**Background**
A contractor that removes offshore pipelines needs a subsea chop saw. It is lowered from a crane, set over pipe, conductor, umbilical or chain on the seabed, and cuts straight through it. A remotely operated vehicle (ROV) guides it and may have to take over its supply. Four saws a year are needed for hire.

**Goals**
- Cut work from 84 mm to 610 mm (24 inches) across, and 84 mm chain.
- Sever a 610 mm pipe within two hours of first contact.
- Hold the work on both sides of the cut, and keep hold if the supply fails.
- Let the ROV free the saw from the pipe with the umbilical shut off.
- Show the ROV and the deck how far the cut has come.
- Let the crew change the cutting edge, and swap the cutting drive as one unit, on deck.

**Constraints**
- Working depth: 1,050 m of seawater.
- Mass in air: at most 3,000 kg without slings.
- Size without slings and umbilical: at most 3.3 m high, 2.7 m across the pipe and 1.4 m along it.
- Hydraulic supply: at most 210 bar, with 100 L/min for cutting and 15 L/min for all else. It comes from a deck umbilical or from the ROV through ISO 13628-8 hot stabs. Limits and interlocks must act the same on either.
- Electric supply: 24 V, 3 A, for viewing only.
- ROV grab points must bear 2.2 kN.
- Lifting: two-leg sling with 6.5 t bow shackles.

**Design reasoning**

**What the pipe and the sea ask for**

Three cases size the saw. The first is geometry: something must pass right through 610 mm while its hub stays above the pipe. The second is the feed, which pushes the work down and out of its seat, so the grip must beat the feed force at every pipe size. The third is depth: 1,050 m × 1,025 kg/m³ × 9.81 m/s² is 106 bar outside every seal.

Heights below count from the crown of a seated 610 mm pipe.

**A blade large enough to keep its hub clear of the cut**

The blade is 1,600 mm across. At full feed its axis stops 180 mm above the crown, so the rim reaches 620 mm down, 10 mm past the pipe. A 1,400 mm blade would need its axis at 80 mm, and its 240 mm flange would strike the pipe.

I feed it in a straight line, 700 mm. A swinging arm has fewer sliding parts, but a 1,000 mm arm moves the blade 63 mm sideways over that travel, and one pivot must hold the blade's plane at that distance. Two 100 mm guide bars, 560 mm apart, hold it with four bronze bushes instead.

The blade is 10 mm of 450 HB wear steel with 60 carbide tips, 16 mm wide, which leaves 3 mm on each side. I estimate 1.9 mm of sideways movement at the rim under full feed. Bronze pads stand 1.5 mm off the blade's faces to limit it.

**Pushing without buckling the blade**

The feed cylinder has an 80 mm bore. At 90 bar it pushes 45 kN, less 8.6 kN from the 25 bar held under its piston, so about 36 kN. The head adds 6 kN of weight, and the blade sees 42 kN. I estimate that it buckles at 85 kN.

The cut lies 199 mm from the cylinder's line, so the carriage is tipped by about 42 × 0.199 = 8.4 kN m. Over bushes 350 mm apart that is 12 kN each, or 1.4 MPa on 100 × 84 mm. The carriage is a 40 mm plate with two ribs 185 mm deep.

**Torque from 100 litres a minute**

A 160 cm³ axial piston motor gives about 460 N m at 200 bar. Through a 20:1 planetary reducer at 93% that is 8.5 kN m at 30 rpm, and the reducer bears 9. In a stall at the relief valve's 210 bar it is 8.9, on assumed efficiencies, which is too close to count as shown: the reducer's maker must confirm a higher peak, or the relief valve and the feed's unloading must both be set lower. I expect a cut to take about 2.7 kN m. A direct motor would need 8,500 × 2π / 20 MPa = 2.7 L a turn, and radial motors of that size are too wide for an axis 180 mm above the pipe.

The weakest place in the 42CrMo4 spindle is its 92 mm neck: 58 MPa of shear at 8.9 kN m. Two 120 × 180 mm taper roller bearings carry it. With their middles 140 mm apart, the front one takes 42 × 251/140 = 75 kN, against a static rating above 300 kN.

A dry housing would put 106 bar on a 140 mm shaft, which is 162 kN of thrust. I fill the housing with oil, and a compensator holds it half a bar above the sea. A face seal keeps out grit, with a lip seal behind it.

**Jaws that stay out of the blade's way**

Two jaws grip on each side of the cut. At full feed the pivots lie 665 mm from the blade's axis, inside its rim, so no pin may run through from front to back. Each jaw has its own short pin in its own leg of the frame.

Four cylinders could then close one end before the other. I use two: each pushes a pin that joins the front and back jaws' outer tips. An 80 mm bore at 140 bar gives 70.4 kN, on an arm of 340 to 520 mm. On a 610 mm pipe each pad presses with 57 kN at 49 degrees, so four pads hold it up with 150 kN. On the smallest pipe they hold at least 105 kN. Both beat the feed's 42 kN.

The tip pin is bent by 35.2 kN × 74 mm = 2.6 kN m, or 214 MPa. That would yield 316, so it is nickel-plated 42CrMo4. The short pivot pins bear 84 kN, which bends them by 42 kN × 32.5 mm at most, or 112 MPa. 316 yields at about 200, so they can be made of it.

**Seating 84 to 610 mm**

Saddles with a 120 degree vee centre the pipe. Their 150 mm bottom radius keeps the crown of a 219 mm pipe at 24 mm; a sharp vee would let it rise to 30 mm, where the carriage stops. An 84 mm pipe would sit out of the jaws' reach, since the pads rise only to 172 mm below the crown. Packers lower it until its underside is at 188 mm. A second pair has a slot for a chain's upright link.

**Interlocks made of valves**

The ROV may be the supply, so every limit sits on the saw. The feed gets oil only with 100 bar in the clamp line, and is unloaded when the blade's pressure reaches 200 bar. Each clamp barrel has its own check valve and a small accumulator, so a burst hose does not open the jaws. A 20 L accumulator opens them through an ROV paddle.

The motor's hoses hang in loops of 200 mm radius or more between a cleat on the frame and one on the carriage. The feed and clamp hoses end at valve blocks on the barrels.

**Making four a year**

At this number I avoid castings and tooling. The frame is two laser-cut 15 mm S355 faces, 260 mm apart outside, welded to walls, beams and bosses, then drilled. Shims set the bar blocks parallel on it. The carriage is welded first and then milled, so that the slides' seats lie in one plane. Pins, bushes and housings are turned; bearing seats are ground. Saddles and packers are laser-cut wear steel. Motor, reducer, cylinders, valves, hollow shafts, seals and hot stab receptacles are bought.

**Order of assembly and work on deck**

The frame is welded, drilled and painted; then saddles and jaws go on. The carriage is built on its bars on the bench and laid in its blocks. Spindle, reducer and motor form a module that leaves by twelve M12 bolts once the blade is off. The blade is hoisted in through the mouth, and its flange is bolted on through the arched opening in the front face. To change it, the crew opens the jaws and removes the two front guides and the flange. Hydraulics, panel and rails follow.

**Check against the brief**

- Work of 84 to 610 mm and chain: met by geometry. The rim passes a 610 mm pipe by only 10 mm, and the carriage clears pipes of 219 to 300 mm by only 6 mm.
- Two hours: to be tested. At a slow 8 mm/min, 610 mm takes 76 minutes.
- Grip on both sides: met, 105 kN or more against 42, and still 75 kN at the 100 bar that lets the feed start. Grip after a supply failure: to be tested.
- Release by ROV: to be tested. I estimate 3.8 L at once at full depth; the jaws need 2.5 L.
- Progress: met for the ROV, by a pointer on a scale over all 700 mm at the back. The saw's camera shows the deck the blade in the cut, but not that scale; judging the depth from it is to be tested. If that fails, the scale needs a camera of its own.
- Blade and drive changed on deck: missed. The saw must be high enough for the blade to leave below, and hung from the crane it could drop on the crew. Before release it needs a deck stand with a railed platform to bear it instead, which the model doesn't have. The blade sinks 2.5 m on its way out, so the frame's feet must be about 2 m above the deck, which puts the spindle at 3.3 m. Where the stand bears the frame with the jaws open, and what keeps it from tipping on a moving deck, has to be worked out.
- 1,050 m: to be tested. Accumulators must be precharged for each job's depth.
- Mass: the parts add up to about 2,630 kg, above my first estimate of 2,300 kg but within 3,000; to be weighed.
- Size: met, at 2.92 m high with the jaws fully shut, 2.41 m wide and 1.25 m along the pipe.
- Hydraulic supply: met, 100 and 15 L/min at 210 bar, with the same valves on either source.
- Electric supply: met, 35 W, or 1.5 A.
- Grab points: met by the bars, not yet shown for the walls. A 19 mm handle 125 mm high, pulled at its middle, sees 1.1 kN × 125 mm on each leg, 204 MPa in S355; pulled 35 mm off it, about 290 MPa. The panel's rail, pulled at its middle, sees 128 MPa. Two handles stand on the 8 mm side walls, whose bending at the handles' feet has to be worked out; if it is too high, the walls need doubling plates there.
- Lifting: met at rest. Each leg carries about 13 kN, far below the shackle's 6.5 t. What heave and the splash zone add isn't shown: it must be worked out for the crane and sea state, against the 3 t slings, the eyes and their beams.

One question stays open. Shut on an 84 mm pipe, the jaws hang some 600 mm below its underside, so small work needs a deep trench. The contractor must be asked whether it can be dug; if not, the jaws have to be made shallower.

The spindle has no brake, so it runs down freely, and on deck its teeth could cut someone. The charged release accumulator could also move the jaws. A deck procedure, still to be written, must therefore keep everyone clear until the supply is shut off and locked, the blade stands still and the accumulator's gauge reads nothing. The mouth also needs a cover for handling on deck, which isn't in the model yet.

design.py (build123d, millimetres) builds the pieces and their assembly, and ends with product, the parts list, where each made piece names the folder of its shop programs. Its other words: bodies: what moves as one, the first standing still; joins: how the copies of a body hold; joints: a tree, each at 0 in the pose drawn; stops: copies that meet at the end of a range; loops: pins that close a linkage; couples: gears, screws, belts and cables; cables: drawn only; order: each copy with the way it comes from, and how far; show: about six seconds of the product at work; stands: false if it is held, hung or bolted down; mounted: what a wall, door or bench holds; yearly: how many are made in a year; spec: the ratings, loads, sizes and flows of such a product; drives: what moves each axis; tools: tool points with their payload; unit: two parts of one bought reducer or screw. Part 1 of 4:

FILE: design.py
"""Subsea chop saw for pipe up to 24 inches. The pipe runs along Y and the blade lies in the XZ plane.
Heights count from the crown of a seated 610 pipe; the front is the side away from the drive."""
from math import acos, atan2, cos, degrees, hypot, pi, radians, sin, tan

from build123d import *


CROWN = 1450
PIPE_D = 610
SIDES = (1, -1)  # right, left
CLEAR = {4: 4.5, 5: 5.5, 6: 6.6, 8: 9, 10: 11, 12: 13.5, 16: 17.5, 20: 22}
PITCH = {4: 0.7, 5: 0.8, 6: 1, 8: 1.25, 10: 1.5, 12: 1.75, 16: 2, 18: 1.5, 20: 2.5, 22: 1.5, 27: 2}  # M18, M22 and M27: hydraulic ports
WASHERS = {8: (8.4, 24, 2), 12: (13, 37, 3), 16: (17, 30, 3)}  # ISO 7093 on acetal, ISO 7089 under nuts
SHIM_T = 2  # a pack of leaves that is made up on assembly, drawn as one

# Blade and feed
BLADE_R, BLADE_T, TEETH, RAKE = 800, 10, 60, 15  # it buckles under 85 kN on the rim; feed and head press with 42 at most
TIP_H, TIP_T, TIP_W, TIP_SCREW, TIP_SCREW_AT, TIP_THREAD = 20, 8, 16, 5, 11, 14
PRISM, TIP_DRAW, SEAT_RELIEF_D = 30, 0.05, 6  # a seat's back and floor are ridges that the tip's vees straddle; the screw sits low and draws the tip down
BLADE_LIFT_R, BLADE_LIFT_D, BLADE_LIFTS = 700, 30, 2  # for the strop that holds the blade while it is changed
GULLET = [(14, -34, 8), (38, -34, 12), (52, -14, 10)]  # ahead of and below the cutting edge
SPINDLE_Z, STROKE = 880, 700
SPIGOT_D, FLANGE_D, FLANGE_T, FLANGE_PCD, FLANGE_BOLTS = 120, 240, 30, 200, 8
SPIGOT_L, FLANGE_BORE, DRIVE_PIN_D, DRIVE_PIN_L, DRIVE_PIN_IN, DRIVE_PIN_ROOM, DRIFT_D = 24, 40, 20, 40, 22, 12, 8

# Frame; an outline's corner is (x, z, radius)
FACE_T, FACE_Y = 15, 130
INNER_Y = FACE_Y - FACE_T
TOP_Z, MOUTH_X, EAR_X = 1900, 335, 1040
FACE_HALF = [(MOUTH_X, -85, 40), (MOUTH_X, -425, 130), (565, -425, 130), (840, 345, 30), (EAR_X, 310, 30), (EAR_X, 720, 100), (900, 1020, 200),
             (EAR_X, 1310, 100), (EAR_X, 1620, 200), (985, 1840, 30), (800, 1600, 30), (570, TOP_Z, 80)]
MOUTH_APEX = (0, 45, 40)
ARCH_W, ARCH_LOW, ARCH_TOP, ARCH_CORNER = 390, 260, 1230, 40
NOTCH_W, NOTCH_LOW, NOTCH_R = 270, 190, 15  # in the arch's sill, behind the shelf: camera and lamp lean in through it
SIGHT_X, SIGHT_W, SIGHT_LOW, SIGHT_TOP = 410, 76, 150, 845
EAR_WINDOW, EAR_WINDOW_W = ((875, 880), (925, 660)), 50
FLOOD_SLOT, FLOOD_SLOT_AT, FLOOD_D, FLOOD_HOLES = (130, 36), (655, 965), 30, [(-760, 1180), (-710, 970), (735, 905)]  # in the front face
TRAVEL_W, TRAVEL_FOOT = 260, -10  # the spindle housing's slot in the back face
CREST = [(135, TOP_Z, 20), (100, 2100, 60)]  # carries the feed cylinder
CREST_RIB_X, CREST_RIB_LOW, CREST_RIB_L, CREST_RIB_H, CREST_RIB_TAPER = 85, 1520, 540, 70, 230
WALL_T, WALL_X, WALL_LOW, WALL_KNEE, WALL_SLOPE, WALL_ANGLE, WALL_R = 8, 820, 400, 1500, 360, 38, 20
BEAM_X, BEAM_L, BEAM_T, BEAM_Z = 425, 270, 20, 1850
EYE_X, EYE_Y, EYE_W, EYE_T, EYE_H, EYE_R, EYE_HOLE = 450, 65, 170, 25, 90, 55, 27  # over the centre of mass; hole for a 6.5 t shackle
CHEEK_D, CHEEK_T = 84, 5  # they fill the shackle's jaw
RIB_X, RIB_T, RIB_LOW, RIB_L, RIB_H, RIB_TOE, RIB_TAPER = 405, 15, -100, 1960, 130, 20, 260
HANDLE_D, HANDLE_W, HANDLE_H, HANDLE_R = 19, 170, 125, 50  # ISO 13628-8 ROV grab bar, for 2.2 kN
HANDLE_Y, SHOULDER_HANDLE_AT, SHOULDER_HANDLE_Y = -85, 200, 60
GUARD_L, GUARD_W, GUARD_T, GUARD_HOLES = 680, 200, 4, (630, 150)
STROP_SLOT = (140, 60)
BEAM_TAPS = [(GUARD_HOLES[0] / 2 - BEAM_X, s * GUARD_HOLES[1] / 2) for s in SIDES]
TWIN_CLAMP_Y = -25
BEAM_CLAMP_TAPS = [(0, s * TWIN_CLAMP_Y) for s in SIDES]  # two, so that one beam serves either side
ARCH_GUARD_T, ARCH_GUARD_LAP, ARCH_GUARD_LOW, ARCH_GUARD_R = 8, 40, 760, 135
ARCH_CENTRE = ARCH_TOP - ARCH_W / 2
ARCH_GUARD_SCREWS = [(s * x, z) for s in SIDES for x, z in ((215, 1000), (125, 1210))]
SCALE_X, SCALE_W, SCALE_T, SCALE_LOW, SCALE_L = 245, 80, 10, 140, 820
TICK_STEP, TICK_W, TICK_DEPTH, TICK_LONG, TICK_SHORT = 25, 3, 1, 44, 20
SCALE_SCREWS, SCALE_TICK_0, EDGE_THREAD = (18, 402, 790), SPINDLE_Z - STROKE - SCALE_LOW, 18

# Saddles: a 120 degree vee, which centres a dry, rusty pipe; its round bottom keeps small pipes under the carriage
VEE, VEE_R = 30, 150
VEE_APEX = round(PIPE_D / 2 * (1 / cos(radians(VEE)) - 1))
SADDLE_T, SADDLE_X = 20, 330
SADDLE_TOP = [(SADDLE_X, 0, 60), (225, 115, 60), (115, 115, 10), (55, 56, 40)]
SADDLE_BOLTS = [(s * x, z) for s in SIDES for x, z in ((180, 35), (280, -20))]
SADDLE_SCREWS, PEG_HOLE = [(s * 232, 35) for s in SIDES], 20  # they keep an inner saddle on; the outer one, or a packer, hangs on their heads

# Packers for work from 84 to 219 and for 84 chain
PACKER_VEE, PACKER_APEX, PACKER_R = 25, -100, 20  # the flanks fall all the way to the legs
PACKER_TOP = [(SADDLE_X, 5, 40), (260, 72, 40), (150, 72, 40), (90, 25, 40)]
PACKER_WINDOW = [(90, -35, 20), (295, -62, 20), (295, -193, 20), (90, -97, 20)]
LINK_SLOT, LINK_SEAT, LINK_LEAD = 90, -55, 25  # the link that is cut stands upright in both slots, and the pads press on its lower bar
PACKER_HOLES, PACKER_X, PACKER_Z, PACKERS = [(120, 5), (-120, 5)], -750, 1000, 2  # stowage; two of each kind

# Jaws; sizes from the pivot, X outward
PIVOT_X, PIVOT_Z, JAW_OPEN, JAW_SHUT = 470, -290, 78, 10
JAW_T, JAW_GAP, JAW_Y = 15, 50, FACE_Y - FACE_T / 2
JAW_OUT = JAW_Y + JAW_GAP / 2 + JAW_T
JAW_TIP = (370, -365)
PAD_NOSE, PAD_L, PAD_W, PAD_TOP, PAD_SEAT, PAD_TONGUE = -455, 180, JAW_GAP + 2 * JAW_T, 40, -45, 55
PAD_GROOVES, PAD_GROOVE_STEP, PAD_GROOVE_DEPTH, PAD_ROOT_R = 14, 12, 5, 1
JAW_OUTLINE = [(PAD_NOSE, PAD_SEAT, 10), (-430, -225, 25), (-295, -262, 200), (-110, -395, 90), (80, -385, 200), (415, -470, 85), (500, -345, 85),
               (175, -115, 150), (75, 115, 110), (-110, 115, 110), (-125, PAD_SEAT, 30)]
PAD_BOLTS, SPACER_BOLTS = [(-410, -73), (-320, -73)], [(-110, -330), (170, -270)]
FIT_D, FIT_PLAY, FIT_SHANK, FIT_L = 17, 0.03, 78, 105  # DIN 609 M16 fit bolts through the spacers keep the two plates' bores in line
SPACER_D, PIN_SPACER_D, SPACER_PLAY = 50, 70, 0.6
PIN_D, PIN_PLAY, FEED_PIN_PLAY, PIN_STUB, HEAD_HOLE = 50, 0.12, 0.06, 22, 50.6
KEEPER_L, KEEPER_W, KEEPER_T, KEEPER_AT, KEEPER_HOLES, KEEPER_PLAY = 104, 32, 8, 34, 72, 0.5  # DIN 15058 type
KEEPER_TAPS = [(s * KEEPER_HOLES / 2, KEEPER_AT) for s in SIDES]
BOSS_D, BOSS_COLLAR_D, BOSS_L, BOSS_BORE, BOSS_PLAY = 120, 136, 43, 60, 0.6
BUSH_L, BUSH_FLANGE_D, BUSH_FLANGE_T, PRESS = 21, 90, 3, 0.08  # a bush's bore is turned larger by its press fit
HEAD_X, HEAD_Z, HEAD_BOSS_D, ROD_EYE_W, TIP_EYE_W, ROD_EYE_R = 975, 1440, 76, 54, 64, 45
LUG_GAP = ROD_EYE_W + 1
HEAD_BOSS_L = INNER_Y - LUG_GAP / 2
TIP_X, TIP_Z = PIVOT_X + JAW_TIP[0], PIVOT_Z + JAW_TIP[1]
BARREL_D, BARREL_BORE, CLAMP_BARREL_L, CLAMP_ROD_D, CLAMP_ROD_L = 96, 80, 1180, 50, 1320
CLAMP_CAP, CLAMP_PISTON, CLAMP_STROKE = 125, 260, 720  # the piston with its stop tube; the stroke's ends stop the jaws
PORT_OUT, PORT_DROP, PORT_HALF = 90, 130, 16  # a barrel's hose ports, from its pin
FEED_PORTS = [k * PORT_HALF for k in (-3, -1, 1, 3)]  # down, up, and the two pilots
CLAMP_BLOCK, FEED_BLOCK = ((-115, -215, -90), (-25, -155, 45)), ((-125, -250, -60), (-35, -155, 60))  # the barrels' valve blocks, corner to corner
FEED_VALVES = {"Counterbalance valve": (-222, -30), "Feed relief": (-222, 30), "Grip valve": (-182, 0)}  # places on the block's back
GRIP_STORE_D, GRIP_STORE_L, GRIP_STORE_AT, GRIP_STORE_CLIP = 60, 340, (-50, -70), 480  # a piston accumulator along each clamp barrel

# Red cylinder guards
SHIELD_T, SHIELD_X, SHIELD_LOW, SHIELD_H, SHIELD_REACH, SHIELD_LEG_W, SHIELD_LEG_H, SHIELD_CORNER = 10, 715, 145, 120, 355, 85, 355, 30
SHIELD_BOLTS, SHIELD_BAR_X, SHIELD_BAR_H = [(42, z) for z in (70, 190, 310)], 1042, 100
TAG_HOLE_D, TAG_HOLE_Y, TAG_HOLE_Z = 30, 65, SHIELD_LOW + SHIELD_H / 2

# Side rails: the left one on the front face, the right one on the back
RAIL_D, RAIL_WALL, RAIL_X, RAIL_Z, RAIL_TOP_L, RAIL_L, RAIL_R, MOUNT_T = 42.4, 3.2, 1185, 1935, 715, 1470, 90, 15
RAIL_Y = FACE_Y + MOUNT_T + RAIL_D / 2
BRACKET_X, BRACKET_L, BRACKET_H, BRACKET_Z, BRACKET_WINDOW_D = 1005, 390, 200, (1410, 600), 70
BRACKET_BOLTS = [(145, 70), (145, -65), (15, -65)]
BRACKET_WINDOW = (BRACKET_X - HEAD_X, HEAD_Z - BRACKET_Z[0])
FOOT_W, FOOT_H, FOOT_BOLTS, MOUNT_CORNER = 130, 160, [(45, -50), (-45, -50)], 12
TOP_FOOT, STANDOFF_FOOT_X, STANDOFF_Z = (500, 1870), 940, (1555, 560)
STANDOFF_L, STANDOFF_W, STANDOFF_SHORT = 290, 42, 12

# Feed guides
# Under the full feed the rim moves aside by 1.9 of the 3 that the tips clear: the carriage gives 0.8, bars and frame 0.6, the bushes' play 0.3, spindle and bearings 0.2
BAR_D, BAR_BORE, BAR_PLAY, BAR_X, BAR_Y = 100, 70, 0.08, 280, 205  # bought ground, to f8
SLIDE_W, SLIDE_H, SLIDE_L, SLIDE_BORE, SLIDE_BUSH_L, SLIDE_Z, SCRAPER_T = 140, 130, 100, 110, 84, (100, 450), 8
SLIDE_TAPS, SLIDE_THREAD = [(s * 57, y) for s in SIDES for y in (-34, 0, 34)], 26
BUFFER_D, BUFFER_T, BUFFER_GRIP = 124, 20, 0.6
BLOCK_W, BLOCK_FOOT_W, BLOCK_FOOT_T, BLOCK_L, BLOCK_SPLIT, CAP_H = 152, 210, 26, 70, 0.5, 60
CAP_SINK_D, CAP_SINK = 20, 12  # the carriage passes over the screws' heads
BLOCK_BOLTS, CAP_BOLTS = ([(s * x, t * 19) for s in SIDES for t in SIDES] for x in (89, 63))
BLOCK_THREAD, BLOCK_BASE = 26, FACE_Y + SHIM_T - BAR_Y
BLOCK_Z = (SPINDLE_Z - STROKE + SLIDE_Z[0] - SLIDE_L / 2 - BUFFER_T - BLOCK_L / 2, SPINDLE_Z + SLIDE_Z[1] + SLIDE_L / 2 + BUFFER_T + BLOCK_L / 2)
BAR_L = BLOCK_Z[1] - BLOCK_Z[0] + BLOCK_L
CARRIAGE_T, CARRIAGE_X, CARRIAGE_LOW, CARRIAGE_TOP, WAIST_X, WAIST_Z = 40, 355, -150, 520, 215, (200, 380)
SEAT_DEPTH, SEAT_ROOM, SEAT_CORNER, DRIVE_SINK, DRIVE_ROOM = 2, 6, 4, 17, 2  # the slide blocks' seats and the drive's
RUN_OUT_W = 100  # the drive's seat opens through the plate's lower edge, and drains there
HOLD_DOWN_D, HOLD_DOWNS = 6.5, [(s * x, z) for s in SIDES for x, z in ((240, 0), (110, 300), (110, 470))]  # for the mill's table screws
CARRIAGE_Y = BAR_Y + SLIDE_H / 2 - SEAT_DEPTH
CARRIAGE_BACK = CARRIAGE_Y + CARRIAGE_T
CARRIAGE_HALF = [(200, CARRIAGE_LOW, 40), (CARRIAGE_X, 20, 40), (CARRIAGE_X, WAIST_Z[0], 20), (WAIST_X, WAIST_Z[0], 40), (WAIST_X, WAIST_Z[1], 40), (CARRIAGE_X, WAIST_Z[1], 10),
                 (CARRIAGE_X, CARRIAGE_TOP, 20)]
POINTER_T, POINTER_W, POINTER_FROM, POINTER_TO, POINTER_NOSE, POINTER_SCREWS = 4, 17, 260, 390, 50, (275, 310)  # from the middle; it reads a scale on the left rib
POINTER_IN = 12.5  # behind the carriage's front
REAR_SCALE_LOW = SPINDLE_Z - STROKE + CARRIAGE_TOP + POINTER_T / 2 - SCALE_TICK_0
WEB_X, WEB_H, WEB_FULL, WEB_ENDS = 172, 185, (20, 300), (75, 100)  # two deep ribs hug the drive: where they are full height, and their heights at the ends
CROSS_Z, CROSS_H, GUSSET_L, SNIPE = (172, 507), 90, 165, 12  # two cross ribs and their gussets take the ribs' load out to the slide blocks
FEED_Y, FEED_HEAD_Z, FEED_PIN_Z, LUG_T, LUG_W, LUG_TOP, LUG_CORNER = (FACE_Y + CARRIAGE_Y) / 2, 2020, 200, 25, 110, 60, 20
LUG_H = FEED_Y - FACE_Y
FEED_BARREL_L, FEED_ROD_D, FEED_ROD_L = 875, 45, 860
GUIDE_X, GUIDE_Z, GUIDE_D, GUIDE_FLANGE_D, GUIDE_FLANGE_T, GUIDE_PCD, GUIDE_PAD_T, GUIDE_GAP, GUIDE_THREAD = 640, 530, 60, 136, 12, 104, 34, 1.5, 20
GUIDE_L = FACE_Y + SHIM_T - BLADE_T / 2 - GUIDE_GAP - GUIDE_PAD_T

# Spindle unit; places along the axis count from the blade's plane
HUB_BACK, JOURNAL_D, BEARING_D, BEARING_OD, BEARING_T, CUP_T, BEARING_AT, SEAT_PRESS, CUP_PRESS = 36, 140, 120, 180, 38, 29, (92, 232), 0.02, 0.06  # 32024 X, m6 and P7
NUT_THREAD, NUT_PITCH, NUT_T, THREAD_END = 115, 2, 22, 294  # KM23
RELIEF_D, NECK_D, NECK_R = 118, 92, 6  # between the bearings' seats; and where the spline's hob runs out, with 58 MPa of shear in a stall
SPLINE_SIZE, SPLINE_MODULE, SPLINE_TEETH, SPLINE_ANGLE, SPLINE_AT, SPINDLE_END = 100, 2.5, 38, 20, 325, 405  # JIS D 2001 100 x 38 x 2.5, side fit; 37 MPa on its flanks in a stall
SPLINE_SHIFT = (SPLINE_SIZE / SPLINE_MODULE - SPLINE_TEETH - 0.4) / 2
SPLINE_D, HUB_BORE = SPLINE_SIZE - 0.2 * SPLINE_MODULE, SPLINE_SIZE - 2 * SPLINE_MODULE
SPLINE_ROOT = (SPLINE_TEETH + 2 * SPLINE_SHIFT - 2.5) * SPLINE_MODULE  # a full-depth hob cuts 0.6 below the standard's root
HOUSING_D, HOUSING_FRONT, HOUSING_BORE, PILOT_D, PILOT_PLAY, DRIVE_D, DRIVE_FLANGE_T, DRIVE_PCD = 230, 80, 168, 242, 0.08, 294, 29, 268
DRIVE_FACE = CARRIAGE_BACK - DRIVE_SINK
HOUSING_BACK = DRIVE_FACE + DRIVE_FLANGE_T
DOWEL_D, DOWEL_L, DOWEL_OUT, DOWEL_PLAY, DOWEL_PRESS, COVER_SINK_D = 16, 70, 20, 0.1, 0.03, 15
COVER_DOWEL_D, COVER_DOWEL_L, COVER_DOWEL_IN, COVER_DOWEL_ROOM = 8, 20, 12, 10
CLOCK_PLAY = 0.5  # spigots centre cover, reducer and module; one dowel clocks each, in a drilled hole
COVER_FRONT, COVER_SINK, COVER_THREAD, COVER_SPIGOT, COVER_BORE = 42, 12, 18, 11, 142  # jacked off by two blade bolts, the cover bears on the cone's inner ring
FACE_SEAL_D, FACE_SEAL_END, LIP_SEAL_D, LIP_SEAL_AT, LIP_SEAL_T = 176, 60, 170, 66, 12
OIL_WAY_R, OIL_WAY_D, CHAMBER_WAY_D, OIL_PLUG, OIL_PLUG_PITCH, OIL_PLUG_L, OIL_THREAD = 100, 6, 4, 10, 1, 8, 10  # DIN 906 M10 x 1, flush
CHAMBER_AT, HOUSING_PLUG_AT, WAY_SEAL_D, WAY_SEAL_DEPTH, WAY_SEAL_BORE, WAY_SEAL_CORD = (FACE_SEAL_END + LIP_SEAL_AT) / 2, 138, 11.2, 1.5, 7, 2
O_RING_BORE, CORD, GROOVE_W, GROOVE_DEPTH, GROOVE_AT = 173, 4, 4.9, 3.2, 3
RING_GEAR_T, REDUCER_END, MOTOR_SQUARE, MOTOR_PILOT, MOTOR_BOLTS_AT, MOTOR_SHAFT_D = 100, 560, 200, 152.4, 161.6, 44.45  # SAE D four-bolt
MOTOR_FLANGE_T, MOTOR_END, MOTOR_PORT_OUT, MOTOR_PORT_UP, RATIO = 25, 850, 55, 105, 20
OIL_PORT_X, OIL_PORTS = 40, [(535, 135), (660, 125)]  # the reducer's and the motor case's, along the axis and above it
COMPENSATOR_X, COMPENSATOR_Z, COMPENSATOR_TAPS = 77, 340, [(s * 64, t * 100) for s in SIDES for t in SIDES]
COMPENSATOR_FOOT, COMPENSATOR_PORT = (150, 230, 8), (OIL_PORT_X - COMPENSATOR_X, -100, 130)

# ROV panel and hydraulics
PANEL_T, PANEL_Y, POST_D = 8, 250, 30
PANEL_OUTLINE = [(200, 1160, 30), (940, 1160, 30), (940, 1740, 40), (820, 1860, 40), (200, 1860, 30)]
PANEL_POSTS = [(245, 1205), (260, 1600), (260, 1815), (480, 1805), (918, 1690), (918, 1530), (870, 1205)]
PANEL_RAIL = [(300, 1570), (300, 1945), (878, 1945), (878, 1500)]  # each leg is welded down the panel's back, beside two posts
PANEL_RAIL_D, PANEL_RAIL_WALL, PANEL_RAIL_R = 33.7, 4, 85  # for an ROV's 2.2 kN
STABS = {"blade": ((590, 1660), 132, 160, 70), "control": ((510, 1245), 82, 110, 50)}  # centre, nose hole, bolt circle, hole for the stab's tip
GAUGES, GAUGE_HOLE, GAUGE_PCD = [(690, 1420), (785, 1420), (880, 1420)], 64, 75
MANIFOLD_X, MANIFOLD_Z, MANIFOLD_L, MANIFOLD_H, MANIFOLD_T = -5, 1815, 400, 146, 135
MANIFOLD_ROWS = {18: (45, 88), 27: (40, 100)}  # back and front row, by port thread: a spanner has room on each hose end
MANIFOLD_BOLTS = [(s * 184, t * 58) for s in SIDES for t in SIDES]
CIRCUITS = {"clamp shut": (-154, 18), "clamp open": (-114, 18), "feed up": (-74, 18), "feed down": (-34, 18), "drain": (12, 18),
            "blade return": (72, 27), "blade supply": (140, 27)}  # place along the block, port thread
VALVES = {"clamp shut": ("Clamp reducing valve", 22, "front", "back"), "clamp open": ("Clamp reducing valve", 22, "front", "back"),
          "feed up": ("Lift reducing valve", 22, "front", "back"), "feed down": ("Flow valve", 22, "back", "front"),
          "blade supply": ("Relief valve", 27, "back", "back")}  # cartridge, its thread, the row that leads to it and the row that leads on
PORT_SEAT, PORT_SEAT_ANGLE = {18: (19.8, 2.4), 22: (23.8, 2.4), 27: (29.4, 3.1)}, 15  # ISO 6149-1: the seal's cone, across and deep
PORT_STUD, PORT_THREAD = {18: 14, 22: 15, 27: 18.5}, {18: 16.5, 22: 17.5, 27: 22}  # ISO 6149-2 studs, and how deep the tap goes for them
PORT_HEX, GALLERY, ADAPTOR_H = {18: 24, 22: 27, 27: 32}, {18: 10, 22: 10, 27: 18}, 30
LANDS = {22: [(20.5, 30), (19, 54), (17, 68)], 27: [(25, 30), (23, 58), (21, 72)]}
LAND_PLAY, LAND_LEAD, CROSS_AT, SPILL_Z, SPILL_END = 0.08, 30, 41, 111, 7
ELBOW_H, ELBOW_NOSE, ELBOW_TURN = 72, 48, 35  # the motor's hoses leave the manifold level, turned toward their cleat
UMBILICAL_X, UMBILICAL_Z, UMBILICAL_TAPS, COUPLER_BLOCK = -390, 1505, [(s * 45, t * 220) for s in SIDES for t in SIDES], (100, 390, 110)
BUNDLE_X, BUNDLE_Y, RESTRICTOR_Z, RESTRICTOR_L, STROP_EYE_Y, STROP_EYE_Z = -245, -262, 1590, 110, -290, 1725  # the bundle hangs from an arm of the head, in front of the hoses
OUTLET_Z, OUTLET_OUT, LEAD_DROP = (1575, 1547, 1519, 1491, 1455, 1408, 1355), 62, 210
RELEASE_X, RELEASE_Z, RELEASE_H, RELEASE_TAPS = 760, 600, 76, [(0, 26), (0, -26)]
STORE_X, STORE_Z, STORE_D, STORE_L, STORE_Y, STORE_PORT, STORE_GAS = 610, 1280, 229, 730, 125, 465, 425  # the accumulator that opens the jaws in an emergency
STORE_FOOT, STORE_BOLTS = (300, 40, 10), [(s * 135, t * 160) for s in SIDES for t in SIDES]
SAFETY_BLOCK, SAFETY_NECK, SAFETY_PORT_OUT, SAFETY_PORTS = (80, 70, 150), 25, 60, (60, 120)  # its pressure and dump ports, below the accumulator's
CONDUIT_X, CONDUIT_Z, CONDUIT_D, CONDUIT_BORE, CONDUIT_L = 740, 1510, 42, 32, 280  # takes the accumulator's two lines past the blade
GROMMET_D, GROMMET_T, GROMMET_L, GROMMET_BORE, GROMMET_GRIP = 48, 4, 12, 24, 0.4
LEAD_D, OIL_HOSE_D, CONTROL_HOSE_D, DRAIN_HOSE_D, BLADE_HOSE_D, TWIN_H = 10, 13, 17, 21, 36, 40
HOSE_END = {LEAD_D: 30, OIL_HOSE_D: 45, CONTROL_HOSE_D: 60, DRAIN_HOSE_D: 65, BLADE_HOSE_D: 95}  # a crimped end is rigid so far
HOSE_BEND = {LEAD_D: 32, OIL_HOSE_D: 50, CONTROL_HOSE_D: 70, DRAIN_HOSE_D: 100, BLADE_HOSE_D: 160}  # DN4 mini hose, and SAE 100R17 from 1/4 to 1 inch
LEAD_CLAMPS, STORE_CLAMP = [(UMBILICAL_X, 620), (UMBILICAL_X, 1100), (RELEASE_X, 1000)], (785, STORE_Z)  # on the front face, and on the back
CLEAT_X, CLEAT_W, CLEAT_T, CLEAT_H, CLEAT_BOLTS = 230, 190, 20, 215, [(-35, 30), (25, 30)]
CLEAT_Z = (MANIFOLD_Z + MANIFOLD_H / 2 + ELBOW_H, 2050)  # where the hoses pass the right cleat, and the left
CLEAT_HOLES, CLEAT_GRIP, CLEAT_CAP_H, CLEAT_SCREWS_X, CLEAT_THREAD = [(-52, DRAIN_HOSE_D), (-5, BLADE_HOSE_D), (48, BLADE_HOSE_D)], 0.5, 40, (-80, 80), 23
MOTOR_CLEAT_Y, ARM_FROM, ARM_L, ARM_W, ARM_T, ARM_BOLTS_Y = 788, 370, 480, 80, 12, (395, 465)  # a third cleat hangs beside the motor, from an arm on the carriage's right rib
ARM_Z = MOTOR_PORT_UP + CLEAT_H - CLEAT_BOLTS[0][1]
MOTOR_PORTS_Y = [MOTOR_CLEAT_Y - u for u, _ in CLEAT_HOLES]
MOTOR_LOOPS = {"drain": (385, 325), "blade return": (428, 380), "blade supply": (471, 425)}  # how far out each loop's fixed and moving legs hang
LOOP_Y, LOOP_TOP, LOOP_LOW = 340, 1480, 110  # the fixed legs, and the loops' bottom with the head raised
SHELF_T, SHELF_R, SHELF_W, SHELF_CORNER, SHELF_LOW, SHELF_TAPS = 6, 8, 256, 30, 120, [(s * 100, 138) for s in SIDES]
SHELF_TILT, SHELF_REACH, SHELF_IN, SHELF_OUT, SHELF_STRUT = 26, 285, 64, 125, 18  # the deck stands square to a line from the pipe's crown at the blade
OPTICS = {"camera": ((58, 0), 92, 112), "lamp": ((-60, 0), 62, 84)}  # place on the deck, hole, bolt circle
OPTIC_H = {"camera": 110, "lamp": 60}
ANODE_AT, ANODE_HOLES, ANODE_H = (400, 720), 260, 75  # along a rib
SHACKLE_PIN_D, SHACKLE_REACH, SLING_D, SLING_BEND, SLING_APART = 25.4, 108, 32, 30, 17  # the pin is 1-8 UNC
SLING_TOP, FLOAT_D, FLOATS = 4030, 280, [(-850, -770), (-850, -470), (-400, -480)]


def circle_of(pcd, count, start=0):
    return [(pcd / 2 * cos(radians(start + k * 360 / count)), pcd / 2 * sin(radians(start + k * 360 / count))) for k in range(count)]


def shifted(points, x, y, side=1):
    return [(x + side * u, y + v) for u, v in points]


def mirrored(half):
    return half + [(-x, y, r) for x, y, r in reversed(half) if x]


def turned_by(point, angle):
    a = radians(angle)
    return point[0] * cos(a) - point[1] * sin(a), point[0] * sin(a) + point[1] * cos(a)


FLANGE_HOLES, DRIVE_PINS = circle_of(FLANGE_PCD, FLANGE_BOLTS, 22.5), circle_of(FLANGE_PCD, 2)
REDUCER_BOLTS = circle_of(DRIVE_PCD, 4)  # these hold the module together on the bench
MODULE_BOLTS = [p for a in (-15, 15) for p in circle_of(DRIVE_PCD, 2, a)] + [p for a in (30, 60) for p in circle_of(DRIVE_PCD, 4, a)]  # their friction holds 11 kN m
BLADE_LIFT_HOLES = circle_of(2 * BLADE_LIFT_R, BLADE_LIFTS, 90)
MODULE_DOWEL = turned_by((DRIVE_PCD / 2, 0), 45)  # stands out of both sides of the housing's flange: reducer and module go on one way only
COVER_DOWEL = (OIL_WAY_R, 0)  # the cover goes on only with its oil way on the housing's
COVER_HOLES = FLANGE_HOLES  # the cover's screws go in and out through the blade bolts' holes
GUIDE_HOLES = circle_of(GUIDE_PCD, 3, 90)
MOTOR_HOLES = [(s * MOTOR_BOLTS_AT / 2, t * MOTOR_BOLTS_AT / 2) for s in SIDES for t in SIDES]
SHIELD_TAPS = [p for s in SIDES for p in shifted(SHIELD_BOLTS, s * SHIELD_X, SHIELD_LOW, s)]
GUIDE_TAPS = [p for s in SIDES for p in shifted(GUIDE_HOLES, s * GUIDE_X, GUIDE_Z)]
LEFT_RAIL_TAPS = [p for z in BRACKET_Z for p in shifted(BRACKET_BOLTS, -BRACKET_X, z)] + shifted(FOOT_BOLTS, -TOP_FOOT[0], TOP_FOOT[1])
RIGHT_RAIL_TAPS = [(STANDOFF_FOOT_X - v, z + u) for z in STANDOFF_Z for u, v in FOOT_BOLTS] + shifted(FOOT_BOLTS, *TOP_FOOT)
SCALE_TAPS = [(s * SCALE_X, SCALE_LOW + z) for s in SIDES for z in SCALE_SCREWS]
BLOCK_TAPS = [p for z in BLOCK_Z for s in SIDES for p in shifted(BLOCK_BOLTS, s * BAR_X, z)]
PACKER_TAPS = [(PACKER_X + v, PACKER_Z + u) for u, v in PACKER_HOLES]
STORE_TAPS = shifted(STORE_BOLTS, STORE_X, STORE_Z)
CLEAT_TAPS = [p for s, z in zip(SIDES, CLEAT_Z) for p in shifted(CLEAT_BOLTS, s * CLEAT_X, z - CLEAT_H, s)]
FRONT_TAPS = {12: SHIELD_TAPS + LEFT_RAIL_TAPS + PANEL_POSTS + SHELF_TAPS + shifted(MANIFOLD_BOLTS, MANIFOLD_X, MANIFOLD_Z) + shifted(UMBILICAL_TAPS, UMBILICAL_X, UMBILICAL_Z),
              10: GUIDE_TAPS + shifted(KEEPER_TAPS, HEAD_X, HEAD_Z), 8: SCALE_TAPS + LEAD_CLAMPS + shifted(RELEASE_TAPS, RELEASE_X, RELEASE_Z)}
BACK_TAPS = {12: SHIELD_TAPS + RIGHT_RAIL_TAPS + BLOCK_TAPS + PACKER_TAPS + CLEAT_TAPS + STORE_TAPS, 10: GUIDE_TAPS + shifted(KEEPER_TAPS, -HEAD_X, HEAD_Z), 8: [STORE_CLAMP]}
RIB_TAPS = [(x + s * ANODE_HOLES / 2, ANODE_H) for x in ANODE_AT for s in SIDES]
RIB_EDGE_TAPS = [(REAR_SCALE_LOW - RIB_LOW + z, RIB_H, RIB_T / 2) for z in SCALE_SCREWS]
WEB_TAPS = [(ARM_Z, y - CARRIAGE_BACK) for y in ARM_BOLTS_Y]
ARM_HOLES, ARM_TAPS = [(0, y - ARM_FROM) for y in ARM_BOLTS_Y], [(0, MOTOR_CLEAT_Y - u - ARM_FROM) for u, _ in CLEAT_BOLTS]
POINTER_TAPS = [(x, CARRIAGE_TOP, POINTER_IN) for x in POINTER_SCREWS]
SLIDE_SEATS = [(s * BAR_X, z) for z in SLIDE_Z for s in SIDES]
CARRIAGE_HOLES = [p for z in SLIDE_Z for s in SIDES for p in shifted(SLIDE_TAPS, s * BAR_X, z)]
CARRIAGE_TAPS = [(x, z, CARRIAGE_T) for s in SIDES for x, z in shifted(COMPENSATOR_TAPS, s * COMPENSATOR_X, COMPENSATOR_Z)]
STAB_HOLES = {name: circle_of(pcd, 4, 45) for name, (_, _, pcd, _) in STABS.items()}
GAUGE_HOLES = circle_of(GAUGE_PCD, 3, 90)
GAUGE_TAPS = [p for g in GAUGES for p in shifted(GAUGE_HOLES, *g)]
OPTIC_HOLES = {name: circle_of(pcd, 3, 90) for name, (_, _, pcd) in OPTICS.items()}
SHELF_TOP_TAPS = [p for name, (place, _, _) in OPTICS.items() for p in shifted(OPTIC_HOLES[name], *place)]
TICKS = [(SCALE_TICK_0 + k * TICK_STEP, TICK_SHORT if k % 4 else TICK_LONG) for k in range(STROKE // TICK_STEP + 1)]
PAD_GROOVES_X = [PAD_NOSE + PAD_L / 2 + (k - (PAD_GROOVES - 1) / 2) * PAD_GROOVE_STEP for k in range(PAD_GROOVES)]


# ---------------------------------------------------------------- sketch helpers

def corner(before, point, after, radius):
    """Start, middle and end of the arc that rounds a corner."""
    u, v = (before - point).normalized(), (after - point).normalized()
    half = acos(u.dot(v)) / 2
    return point + u * radius / tan(half), point + (u + v).normalized() * (radius / sin(half) - radius), point + v * radius / tan(half)


def outline(corners):
    """A face through corners (x, y) or (x, y, radius)."""
    points = [Vector(c[0], c[1]) for c in corners]
    bends = [corner(points[k - 1], p, points[(k + 1) % len(points)], c[2]) if len(c) > 2 and c[2] else (p, None, p) for k, (p, c) in enumerate(zip(points, corners))]
    edges = []
    for k, (start, middle, end) in enumerate(bends):
        if (start - bends[k - 1][2]).length > 1e-6:
            edges.append(Edge.make_line(bends[k - 1][2], start))
        if middle is not None:
            edges.append(Edge.make_three_point_arc(start, middle, end))
    face = Face(Wire(edges))
    return face if face.normal_at().Z > 0 else -face


def chamfered(steps):
    """A turned section's (radius, z) points from corners (diameter, z) or (diameter, z, chamfer)."""
    points, out = [Vector(s[0] / 2, s[1]) for s in steps], []
    for k, (p, s) in enumerate(zip(points, steps)):
        near = (points[k - 1], points[(k + 1) % len(points)])
        out += [p + (q - p).normalized() * s[2] for q in near] if len(s) > 2 else [p]
    return [(round(p.X, 4), round(p.Y, 4)) for p in out]


def section(steps):
    return Plane.XZ * outline(chamfered(steps))


def sleeve(bore, outside, low, high, edge=1):
    return [(bore, low, edge), (outside, low, edge), (outside, high, edge), (bore, high, edge)]


def tapped(size, depth, pitch=None):
    """A blind tapped hole down from z = 0, drilled three pitches deeper."""
    pitch = pitch or PITCH[size]
    core, floor = size - pitch, depth + 3 * pitch
    return Solid.revolve(section([(0, 0), (size, 0), (size, -depth), (core, -depth), (core, -floor), (0, -floor - core / 2 * tan(radians(20)))]), 360, Axis.Z)


def blind(d, depth):
    """A hole down from z = 0 that ends in a twist drill's point."""
    return Solid.revolve(section([(0, 0), (d, 0), (d, -depth), (0, -depth - d / 2 / tan(radians(118 / 2)))]), 360, Axis.Z)


def spline_outline(root_d, play=0.0):
    """Involute teeth after JIS D 2001; play grows them for the hub."""
    pitch_r, flank = SPLINE_MODULE * SPLINE_TEETH / 2, radians(SPLINE_ANGLE)
    base, tip, root = pitch_r * cos(flank), SPLINE_D / 2 + 6 * play, root_d / 2

    def half_tooth(r):
        a = acos(min(base / r, 1))
        return degrees(pi / 2 / SPLINE_TEETH + (SPLINE_SHIFT * SPLINE_MODULE * tan(flank) + play) / pitch_r + tan(flank) - flank - tan(a) + a)

    radii, edges = [root + (tip - root) * k / 6 for k in range(7)], []
    for k in range(SPLINE_TEETH):
        mid, step = k * 360 / SPLINE_TEETH, 360 / SPLINE_TEETH
        up, down = ([Vector(*turned_by((r, 0), mid + s * half_tooth(r))) for r in radii] for s in (-1, 1))
        edges += [Edge.make_spline(up), Edge.make_three_point_arc(up[-1], turned_by((tip, 0), mid), down[-1]), Edge.make_spline(down[::-1]),
                  Edge.make_three_point_arc(down[0], turned_by((root, 0), mid + step / 2), turned_by((root, 0), mid + step - half_tooth(root)))]
    return Face(Wire(edges))


def on_tip(ahead, down):
    """A point of the top tooth, from its cutting edge: square to the rake face and down it."""
    x, y = turned_by((ahead, -down), RAKE)
    return x, BLADE_R + y


def tooth_places():
    """Each tip's frame: origin on the rake face at its screw, Z ahead, Y toward the cutting edge."""
    return [Rot(0, 0, k * 360 / TEETH) * Plane(on_tip(0, TIP_SCREW_AT), x_dir=(0, 0, -1), z_dir=turned_by((1, 0), RAKE)).location for k in range(TEETH)]


def ridge(apex, reach):
    return outline(mirrored([(0, apex, 0), (TIP_W, apex - TIP_W * tan(radians(PRISM)), 0), (TIP_W, reach, 0)]))


def seat_room():
    """What lies ahead of a seat's back and above its floor, in the tip's frame."""
    with BuildPart() as room:
        extrude(Plane.XZ * ridge(-TIP_T, TIP_T / 2), amount=TIP_H, both=True)
        extrude(ridge(TIP_SCREW_AT - TIP_H, TIP_H), amount=TIP_H, both=True, mode=Mode.INTERSECT)
    return room.part


def downward(point, way):
    """Where a hole starts that runs against that way."""
    return Plane(point, z_dir=way).location


LOW = (Align.CENTER, Align.CENTER, Align.MIN)
HIGH = (Align.CENTER, Align.CENTER, Align.MAX)


# ---------------------------------------------------------------- frame

def face_openings():
    """What both faces have: ear windows, and holes for bosses, head pins, blade guides, saddle bolts and the conduit."""
    with BuildSketch() as openings:
        for s in SIDES:
            (x0, z0), (x1, z1) = EAR_WINDOW
            SlotCenterPoint((s * (x0 + x1) / 2, (z0 + z1) / 2), (s * x0, z0), EAR_WINDOW_W)
            for x, z, d in ((PIVOT_X, PIVOT_Z, BOSS_D + BOSS_PLAY), (HEAD_X, HEAD_Z, HEAD_HOLE), (GUIDE_X, GUIDE_Z, GUIDE_D + 1)):
                with Locations((s * x, z)):
                    Circle(d / 2)
        with Locations(SADDLE_BOLTS):
            Circle(CLEAR[20] / 2)
        with Locations(SADDLE_SCREWS):
            Circle(CLEAR[12] / 2)
        with Locations((CONDUIT_X, CONDUIT_Z)):
            Circle((CONDUIT_D + BOSS_PLAY) / 2)
    return openings.sketch


def make_front_face():
    arch = [(NOTCH_W / 2, NOTCH_LOW, NOTCH_R), (NOTCH_W / 2, ARCH_LOW, NOTCH_R), (ARCH_W / 2, ARCH_LOW, ARCH_CORNER), (ARCH_W / 2, ARCH_TOP, ARCH_W / 2)]
    with BuildPart() as face:
        with BuildSketch():
            add(outline(mirrored([MOUTH_APEX] + FACE_HALF)))
            add(face_openings(), mode=Mode.SUBTRACT)
            add(outline(mirrored(arch)), mode=Mode.SUBTRACT)
            with Locations((SIGHT_X, (SIGHT_LOW + SIGHT_TOP) / 2)):
                SlotOverall(SIGHT_TOP - SIGHT_LOW, SIGHT_W, rotation=90, mode=Mode.SUBTRACT)
            with Locations(FLOOD_SLOT_AT):
                SlotOverall(*FLOOD_SLOT, mode=Mode.SUBTRACT)
            with Locations(FLOOD_HOLES):
                Circle(FLOOD_D / 2, mode=Mode.SUBTRACT)
            for centre, _, _, d in STABS.values():
                with Locations(centre):
                    Circle(d / 2, mode=Mode.SUBTRACT)
        extrude(amount=FACE_T)
        for size, places in FRONT_TAPS.items():
            with Locations(places):
                Hole(size / 2)
        with Locations(ARCH_GUARD_SCREWS):
            Hole(CLEAR[6] / 2)
    return face.part


def make_back_face():
    travel = [(TRAVEL_W / 2, SPINDLE_Z + TRAVEL_W / 2, TRAVEL_W / 2), (TRAVEL_W / 2, TRAVEL_FOOT, 15)]
    with BuildPart() as face:
        with BuildSketch():
            add(outline(mirrored(travel + FACE_HALF + CREST)))
            add(face_openings(), mode=Mode.SUBTRACT)
        extrude(amount=FACE_T)
        for size, places in BACK_TAPS.items():
            with Locations(places):
                Hole(size / 2)
    return face.part


def make_side_wall():
    """Ties the faces together and guards the blade's rim."""
    knee = WALL_KNEE - WALL_LOW
    end, across = Vector(knee, 0) + Vector(*turned_by((WALL_SLOPE, 0), WALL_ANGLE)), Vector(*turned_by((0, WALL_T), WALL_ANGLE))
    profile = [(0, 0), (knee, 0, WALL_R + WALL_T), (end.X, end.Y), (end.X + across.X, end.Y + across.Y), (knee - WALL_T * tan(radians(WALL_ANGLE / 2)), WALL_T, WALL_R), (0, WALL_T)]
    with BuildPart() as wall:
        extrude(Plane.XZ * outline(profile), amount=INNER_Y, both=True)
    return wall.part


def make_conduit():
    """Welded through both faces, so that neither swarf nor a plate's edge reaches the lines in it."""
    with BuildPart() as conduit:
        Cylinder(CONDUIT_D / 2, CONDUIT_L)
        Hole(CONDUIT_BORE / 2)
    return conduit.part


def make_eye_beam():
    with BuildPart() as beam:
        Box(BEAM_L, 2 * INNER_Y, BEAM_T, align=LOW)
        with Locations(BEAM_TAPS + BEAM_CLAMP_TAPS):
            Hole(8 / 2)
    return beam.part


def make_lifting_eye():
    with BuildPart() as eye:
        with BuildSketch():
            add(outline(mirrored([(EYE_W / 2, -EYE_H, 0), (EYE_R - 6, EYE_R, EYE_R - 1)])))
            Circle(EYE_HOLE / 2, mode=Mode.SUBTRACT)
        extrude(amount=EYE_T)
    return eye.part


def make_eye_cheek():
    with BuildPart() as cheek:
        Cylinder(CHEEK_D / 2, CHEEK_T, align=LOW)
        Hole(EYE_HOLE / 2)
    return cheek.part


def rib_outline(length, height, taper):
    return outline([(0, 0), (length, 0), (length, RIB_TOE, 5), (length - taper, height, 100), (taper, height, 100), (0, RIB_TOE, 5)])


def make_frame_rib():
    with BuildPart() as rib:
        extrude(rib_outline(RIB_L, RIB_H, RIB_TAPER), amount=RIB_T)
        with Locations(RIB_TAPS):
            Hole(12 / 2)
        with Locations([downward(p, (0, 1, 0)) for p in RIB_EDGE_TAPS]):
            add(tapped(8, EDGE_THREAD), mode=Mode.SUBTRACT)
    return rib.part


def make_crest_rib():
    """Low at the feed pin, which is driven out over it."""
    with BuildPart() as rib:
        extrude(rib_outline(CREST_RIB_L, CREST_RIB_H, CREST_RIB_TAPER), amount=RIB_T)
    return rib.part


def make_feed_lug():
    """Each pair is bored in line after welding, so that the head can't drop into the cut."""
    with BuildPart() as lug:
        with BuildSketch():
            add(outline(mirrored([(LUG_W / 2, -LUG_H, 0), (LUG_W / 2, LUG_TOP, LUG_CORNER)])))
            Circle(PIN_D / 2, mode=Mode.SUBTRACT)
        extrude(amount=LUG_T)
        with Locations(KEEPER_TAPS):
            Hole(10 / 2)
    return lug.part


PIVOT_BOSS = [(BOSS_BORE, -BOSS_L / 2, 1), (BOSS_D, -BOSS_L / 2, 1), (BOSS_D, FACE_T / 2), (BOSS_COLLAR_D, FACE_T / 2), (BOSS_COLLAR_D, BOSS_L / 2, 1), (BOSS_BORE, BOSS_L / 2, 1)]
HEAD_BOSS = sleeve(HEAD_HOLE, HEAD_BOSS_D, 0, HEAD_BOSS_L)


def revolved(steps):
    with BuildPart() as piece:
        revolve(section(steps), Axis.Z)
    return piece.part


def make_pivot_boss():
    return revolved(PIVOT_BOSS)


def make_head_boss():
    return revolved(HEAD_BOSS)


def bent_bar(points, radius, d, wall=0):
    with BuildPart() as bar:
        with BuildLine() as path:
            FilletPolyline(*points, radius=radius)
        with BuildSketch(Plane(points[0], z_dir=Vector(*points[1]) - Vector(*points[0]))):
            Circle(d / 2)
            if wall:
                Circle(d / 2 - wall, mode=Mode.SUBTRACT)
        sweep(path=path.line)
    return bar.part


HANDLE_PATH = [(-HANDLE_W / 2, 0), (-HANDLE_W / 2, HANDLE_H), (HANDLE_W / 2, HANDLE_H), (HANDLE_W / 2, 0)]
RAIL_PATH = [(-RAIL_TOP_L, 0), (0, 0), (0, -RAIL_L)]


def make_grab_handle():
    return bent_bar(HANDLE_PATH, HANDLE_R, HANDLE_D)


def make_side_rail():
    """Open at both ends, so that it floods."""
    return bent_bar(RAIL_PATH, RAIL_R, RAIL_D, RAIL_WALL)


def make_panel_rail():
    """Open at both ends, like the side rails."""
    return bent_bar(PANEL_RAIL, PANEL_RAIL_R, PANEL_RAIL_D, PANEL_RAIL_WALL)


def make_rail_bracket():
    with BuildPart() as bracket:
        with BuildSketch():
            RectangleRounded(BRACKET_L, BRACKET_H, MOUNT_CORNER)
            with Locations(BRACKET_WINDOW):
                Circle(BRACKET_WINDOW_D / 2, mode=Mode.SUBTRACT)  # lets the head pin be driven out
        extrude(amount=MOUNT_T)
        with Locations(BRACKET_BOLTS):
            Hole(CLEAR[12] / 2)
    return bracket.part


def make_rail_foot():
    with BuildPart() as foot:
        with BuildSketch():
            RectangleRounded(FOOT_W, FOOT_H, MOUNT_CORNER)
        extrude(amount=MOUNT_T)
        with Locations(FOOT_BOLTS):
            Hole(CLEAR[12] / 2)
    return foot.part


def make_rail_standoff():
    with BuildPart() as standoff:
        with BuildSketch():
            with Locations((-STANDOFF_SHORT, -RAIL_D / 2)):
                Rectangle(STANDOFF_L, STANDOFF_W, align=(Align.MAX, Align.MIN))
            Circle(RAIL_D / 2 + 0.1, mode=Mode.SUBTRACT)
        extrude(amount=MOUNT_T)
    return standoff.part


def make_top_guard():
    with BuildPart() as guard:
        with BuildSketch():
            RectangleRounded(GUARD_L, GUARD_W, 10)
            with GridLocations(*GUARD_HOLES, 2, 2):
                Circle(CLEAR[8] / 2, mode=Mode.SUBTRACT)
            with GridLocations(GUARD_L / 6, 0, 5, 1):
                SlotOverall(GUARD_W / 2, 10, rotation=90, mode=Mode.SUBTRACT)  # air escapes as the saw goes under
            SlotOverall(*STROP_SLOT, rotation=90, mode=Mode.SUBTRACT)  # the blade's strop comes down through it
        extrude(amount=GUARD_T)
    return guard.part


def make_arch_guard():
    half = ARCH_W / 2 + ARCH_GUARD_LAP
    corners = [(ARCH_GUARD_R - 25, SPINDLE_Z + ARCH_GUARD_R + 15, ARCH_GUARD_R), (ARCH_W / 2, ARCH_GUARD_LOW, 5), (half, ARCH_GUARD_LOW, 5), (half, ARCH_CENTRE + half, half)]
    with BuildPart() as guard:
        extrude(outline(mirrored(corners)), amount=ARCH_GUARD_T)
        with Locations(ARCH_GUARD_SCREWS):
            Hole(6 / 2)
    return guard.part


def make_scale_strip():
    """The front two show roughly where the hub is. The rear one has the pointer: at its lowest tick the pipe is severed."""
    with BuildPart() as strip:
        with Locations((0, SCALE_L / 2)):
            Box(SCALE_W, SCALE_L, SCALE_T, align=LOW)
        with BuildSketch(Plane.XY.offset(SCALE_T)):
            for height, length in TICKS:
                with Locations((0, height)):
                    SlotOverall(length, TICK_W)
        extrude(amount=-TICK_DEPTH, mode=Mode.SUBTRACT)
        with Locations([(0, y) for y in SCALE_SCREWS]):
            Hole(CLEAR[8] / 2)
    return strip.part


def flank_end(apex, angle):
    return SADDLE_X, apex - SADDLE_X * tan(radians(angle)), 10


def saddle_outline():
    """Its top is hollowed for the spindle housing at full feed."""
    return outline(mirrored([(0, VEE_APEX, VEE_R), flank_end(VEE_APEX, VEE)] + SADDLE_TOP))


def make_saddle():
    with BuildPart() as saddle:
        extrude(saddle_outline(), amount=SADDLE_T)
        with Locations(SADDLE_BOLTS):
            Hole(CLEAR[20] / 2)
        with Locations(SADDLE_SCREWS):
            Hole(PEG_HOLE / 2)
    return saddle.part


def make_inner_saddle():
    """Tapped for the saddle bolts. It stays on its own screws while a packer is fitted."""
    with BuildPart() as saddle:
        extrude(saddle_outline(), amount=SADDLE_T)
        with Locations(SADDLE_BOLTS):
            Hole(20 / 2)
        with Locations(SADDLE_SCREWS):
            Hole(12 / 2)
    return saddle.part


def packer_plate(seat):
    """Takes an outer saddle's place; it is stowed on the back face."""
    with BuildPart() as packer:
        with BuildSketch():
            add(outline(mirrored(seat + [flank_end(PACKER_APEX, PACKER_VEE)] + PACKER_TOP)))
            for s in SIDES:
                add(outline([(s * x, z, r) for x, z, r in PACKER_WINDOW]), mode=Mode.SUBTRACT)
        extrude(amount=SADDLE_T)
        for places, d in ((SADDLE_BOLTS, CLEAR[20]), (SADDLE_SCREWS, PEG_HOLE), (PACKER_HOLES, CLEAR[12])):
            with Locations(places):
                Hole(d / 2)
    return packer.part


def make_packer():
    return packer_plate([(0, PACKER_APEX, PACKER_R)])

def make_chain_packer():
    half = LINK_SLOT / 2
    return packer_plate([(half, LINK_SEAT, half - 3), (half, PACKER_APEX - half * tan(radians(PACKER_VEE)), LINK_LEAD)])


def make_guard_cheek():
    """Two cheeks and a bar make a yoke round the clamp cylinder, which also ties the faces' lower ears together."""
    with BuildPart() as cheek:
        extrude(outline([(0, 0, 2 * SHIELD_CORNER), (SHIELD_REACH, 0, SHIELD_CORNER), (SHIELD_REACH, SHIELD_H, SHIELD_CORNER), (SHIELD_LEG_W, SHIELD_H, SHIELD_CORNER),
                         (SHIELD_LEG_W, SHIELD_LEG_H, SHIELD_CORNER), (0, SHIELD_LEG_H, SHIELD_CORNER)]), amount=SHIELD_T)
        with Locations(SHIELD_BOLTS):
            Hole(CLEAR[12] / 2)
    return cheek.part


def make_guard_bar():
    with BuildPart() as bar:
        Box(2 * FACE_Y, SHIELD_BAR_H, SHIELD_T, align=LOW)
        with GridLocations(2 * TAG_HOLE_Y, 0, 2, 1):
            Hole(TAG_HOLE_D / 2)
    return bar.part


# ---------------------------------------------------------------- jaws

def make_jaw_plate():
    with BuildPart() as plate:
        extrude(outline(JAW_OUTLINE), amount=JAW_T)
        with Locations((0, 0), JAW_TIP):
            Hole(PIN_D / 2)
            with Locations(KEEPER_TAPS):
                Hole(10 / 2)
        chamfer(plate.edges().filter_by(GeomType.CIRCLE).filter_by(lambda edge: edge.is_closed and edge.radius > PIN_D / 3), 1)
        with Locations(PAD_BOLTS):
            Hole(CLEAR[16] / 2)
        with Locations(SPACER_BOLTS):
            Hole((FIT_D + FIT_PLAY) / 2)
    return plate.part


def make_grip_pad():
    """The head bears on both jaw plates, and the tongue spaces them."""
    with BuildPart() as pad:
        with Locations((PAD_NOSE + PAD_L / 2, PAD_SEAT)):
            Box(PAD_L, PAD_TOP - PAD_SEAT, PAD_W, align=(Align.CENTER, Align.MIN, Align.CENTER))
            Box(PAD_L, PAD_TONGUE, JAW_GAP, align=(Align.CENTER, Align.MAX, Align.CENTER))
        with BuildSketch():
            with Locations([(x, PAD_TOP) for x in PAD_GROOVES_X]):
                add(outline(mirrored([(0, -PAD_GROOVE_DEPTH, PAD_ROOT_R), (PAD_GROOVE_DEPTH + 1, 1, 0)])))
        extrude(amount=PAD_W, both=True, mode=Mode.SUBTRACT)
        with Locations(PAD_BOLTS):
            Hole(CLEAR[16] / 2)
    return pad.part


JAW_SPACER = [(CLEAR[16], 0), (SPACER_D, 0, 1), (SPACER_D, JAW_GAP, 1), (CLEAR[16], JAW_GAP)]
PIN_SPACER = sleeve(PIN_D + 0.5, PIN_SPACER_D, 0, JAW_GAP - SPACER_PLAY)
PIVOT_BUSH = [(PIN_D + PRESS, -BUSH_L, 0.5), (BOSS_BORE + PRESS, -BUSH_L, 1), (BOSS_BORE + PRESS, 0), (BUSH_FLANGE_D, 0), (BUSH_FLANGE_D, BUSH_FLANGE_T, 0.5), (PIN_D + PRESS, BUSH_FLANGE_T, 1)]
PIN_GRIPS = {"pivot": JAW_GAP + 2 * JAW_T, "tip": 2 * JAW_OUT, "head": 2 * FACE_Y, "feed": LUG_GAP + 2 * LUG_T}


def make_jaw_spacer():
    return revolved(JAW_SPACER)


def make_pin_spacer():
    return revolved(PIN_SPACER)


def make_pivot_bush():
    return revolved(PIVOT_BUSH)


def pin_section(grip, play=PIN_PLAY):
    return [(0, -grip), (PIN_D - play, -grip, 2), (PIN_D - play, PIN_STUB, 2), (0, PIN_STUB)]


def kept_pin(grip, play=PIN_PLAY):
    """A pin with a cross slot for its keeper."""
    with BuildPart() as pin:
        revolve(section(pin_section(grip, play)), Axis.Z)
        with Locations((0, KEEPER_AT, KEEPER_T / 2)):
            Box(KEEPER_L, KEEPER_W + KEEPER_PLAY, KEEPER_T + KEEPER_PLAY, mode=Mode.SUBTRACT)
    return pin.part


def make_pivot_pin():
    return kept_pin(PIN_GRIPS["pivot"])


def make_tip_pin():
    return kept_pin(PIN_GRIPS["tip"])


def make_head_pin():
    return kept_pin(PIN_GRIPS["head"])


def make_feed_pin():
    return kept_pin(PIN_GRIPS["feed"], FEED_PIN_PLAY)


def make_keeper():
    with BuildPart() as keeper:
        with BuildSketch():
            RectangleRounded(KEEPER_L, KEEPER_W, 6)
            with GridLocations(KEEPER_HOLES, 0, 2, 1):
                Circle(CLEAR[10] / 2, mode=Mode.SUBTRACT)
        extrude(amount=KEEPER_T)
    return keeper.part


# ---------------------------------------------------------------- feed

def make_bar_block():
    """The bar lies along Y through the origin; the foot is below."""
    with BuildPart() as block:
        with Locations((0, 0, BLOCK_BASE)):
            Box(BLOCK_FOOT_W, BLOCK_L, BLOCK_FOOT_T, align=LOW)
            Box(BLOCK_W, BLOCK_L, -BLOCK_BASE - BLOCK_SPLIT, align=LOW)
        with Locations(Plane.XZ):
            Hole((BAR_D - BAR_PLAY) / 2)
        with Locations(BLOCK_BOLTS):
            Hole(CLEAR[12] / 2)
        with Locations([(x, y, -BLOCK_SPLIT) for x, y in CAP_BOLTS]):
            add(tapped(12, BLOCK_THREAD), mode=Mode.SUBTRACT)
    return block.part


def make_block_shim():
    """Sets the bars parallel on the welded frame."""
    with BuildPart() as shim:
        Box(BLOCK_FOOT_W, BLOCK_L, SHIM_T, align=LOW)
        with Locations(BLOCK_BOLTS):
            Hole(CLEAR[12] / 2)
    return shim.part


def make_bar_cap():
    with BuildPart() as cap:
        with Locations((0, 0, CAP_H)):
            Box(BLOCK_W, BLOCK_L, CAP_H - BLOCK_SPLIT, align=HIGH)
        with Locations(Plane.XZ):
            Hole((BAR_D - BAR_PLAY) / 2)
        with Locations([(x, y, CAP_H) for x, y in CAP_BOLTS]):
            CounterBoreHole(CLEAR[12] / 2, CAP_SINK_D / 2, CAP_SINK)
    return cap.part


def make_buffer():
    with BuildPart() as buffer:
        Cylinder(BUFFER_D / 2, BUFFER_T, align=LOW)
        Hole((BAR_D - BUFFER_GRIP) / 2)
    return buffer.part


def make_slide_block():
    """The bar lies along Y through the origin; the carriage plate sits on top."""
    with BuildPart() as block:
        Box(SLIDE_W, SLIDE_L, SLIDE_H)
        with Locations(Plane.XZ):
            Hole(SLIDE_BORE / 2)
        chamfer(block.edges().filter_by(GeomType.CIRCLE), 1)
        with Locations([(x, y, SLIDE_H / 2) for x, y in SLIDE_TAPS]):
            add(tapped(12, SLIDE_THREAD), mode=Mode.SUBTRACT)
    return block.part


SLIDE_BUSH = sleeve(BAR_D + PRESS, SLIDE_BORE + PRESS, -SLIDE_BUSH_L / 2, SLIDE_BUSH_L / 2)


def make_slide_bush():
    return revolved(SLIDE_BUSH)


def make_carriage_plate():
    with BuildPart() as plate:
        extrude(outline(mirrored(CARRIAGE_HALF)), amount=CARRIAGE_T)
        with BuildSketch():
            with Locations(SLIDE_SEATS):
                RectangleRounded(SLIDE_W + 2 * SEAT_ROOM, SLIDE_L + 2 * SEAT_ROOM, SEAT_CORNER)
        extrude(amount=SEAT_DEPTH, mode=Mode.SUBTRACT)
        with Locations((0, 0, CARRIAGE_T)):
            CounterBoreHole(PILOT_D / 2, DRIVE_D / 2 + DRIVE_ROOM, DRIVE_SINK)
        with BuildSketch(Plane.XY.offset(CARRIAGE_T)):
            Rectangle(RUN_OUT_W, -CARRIAGE_LOW, align=(Align.CENTER, Align.MAX))
        extrude(amount=-DRIVE_SINK, mode=Mode.SUBTRACT)
        with Locations([downward(p, (0, 1, 0)) for p in POINTER_TAPS] + [Location(p) for p in CARRIAGE_TAPS]):
            add(tapped(8, EDGE_THREAD), mode=Mode.SUBTRACT)
        with Locations(HOLD_DOWNS):
            Hole(HOLD_DOWN_D / 2)
        with Locations(CARRIAGE_HOLES):
            Hole(CLEAR[12] / 2)
        with Locations(MODULE_DOWEL):
            Hole((DOWEL_D + CLOCK_PLAY) / 2)
        with Locations(MODULE_BOLTS):
            Hole(12 / 2)
    return plate.part


def make_carriage_rib():
    """X counts from the spindle's axis. The right one is tapped for the cleat's arm; the left is the same piece."""
    with BuildPart() as rib:
        extrude(outline([(CARRIAGE_LOW, 0), (CARRIAGE_TOP, 0), (CARRIAGE_TOP, WEB_ENDS[1], 10), (WEB_FULL[1], WEB_H, 100), (WEB_FULL[0], WEB_H, 100), (CARRIAGE_LOW, WEB_ENDS[0], 10)]),
                amount=RIB_T)
        with Locations(WEB_TAPS):
            Hole(12 / 2)
    return rib.part
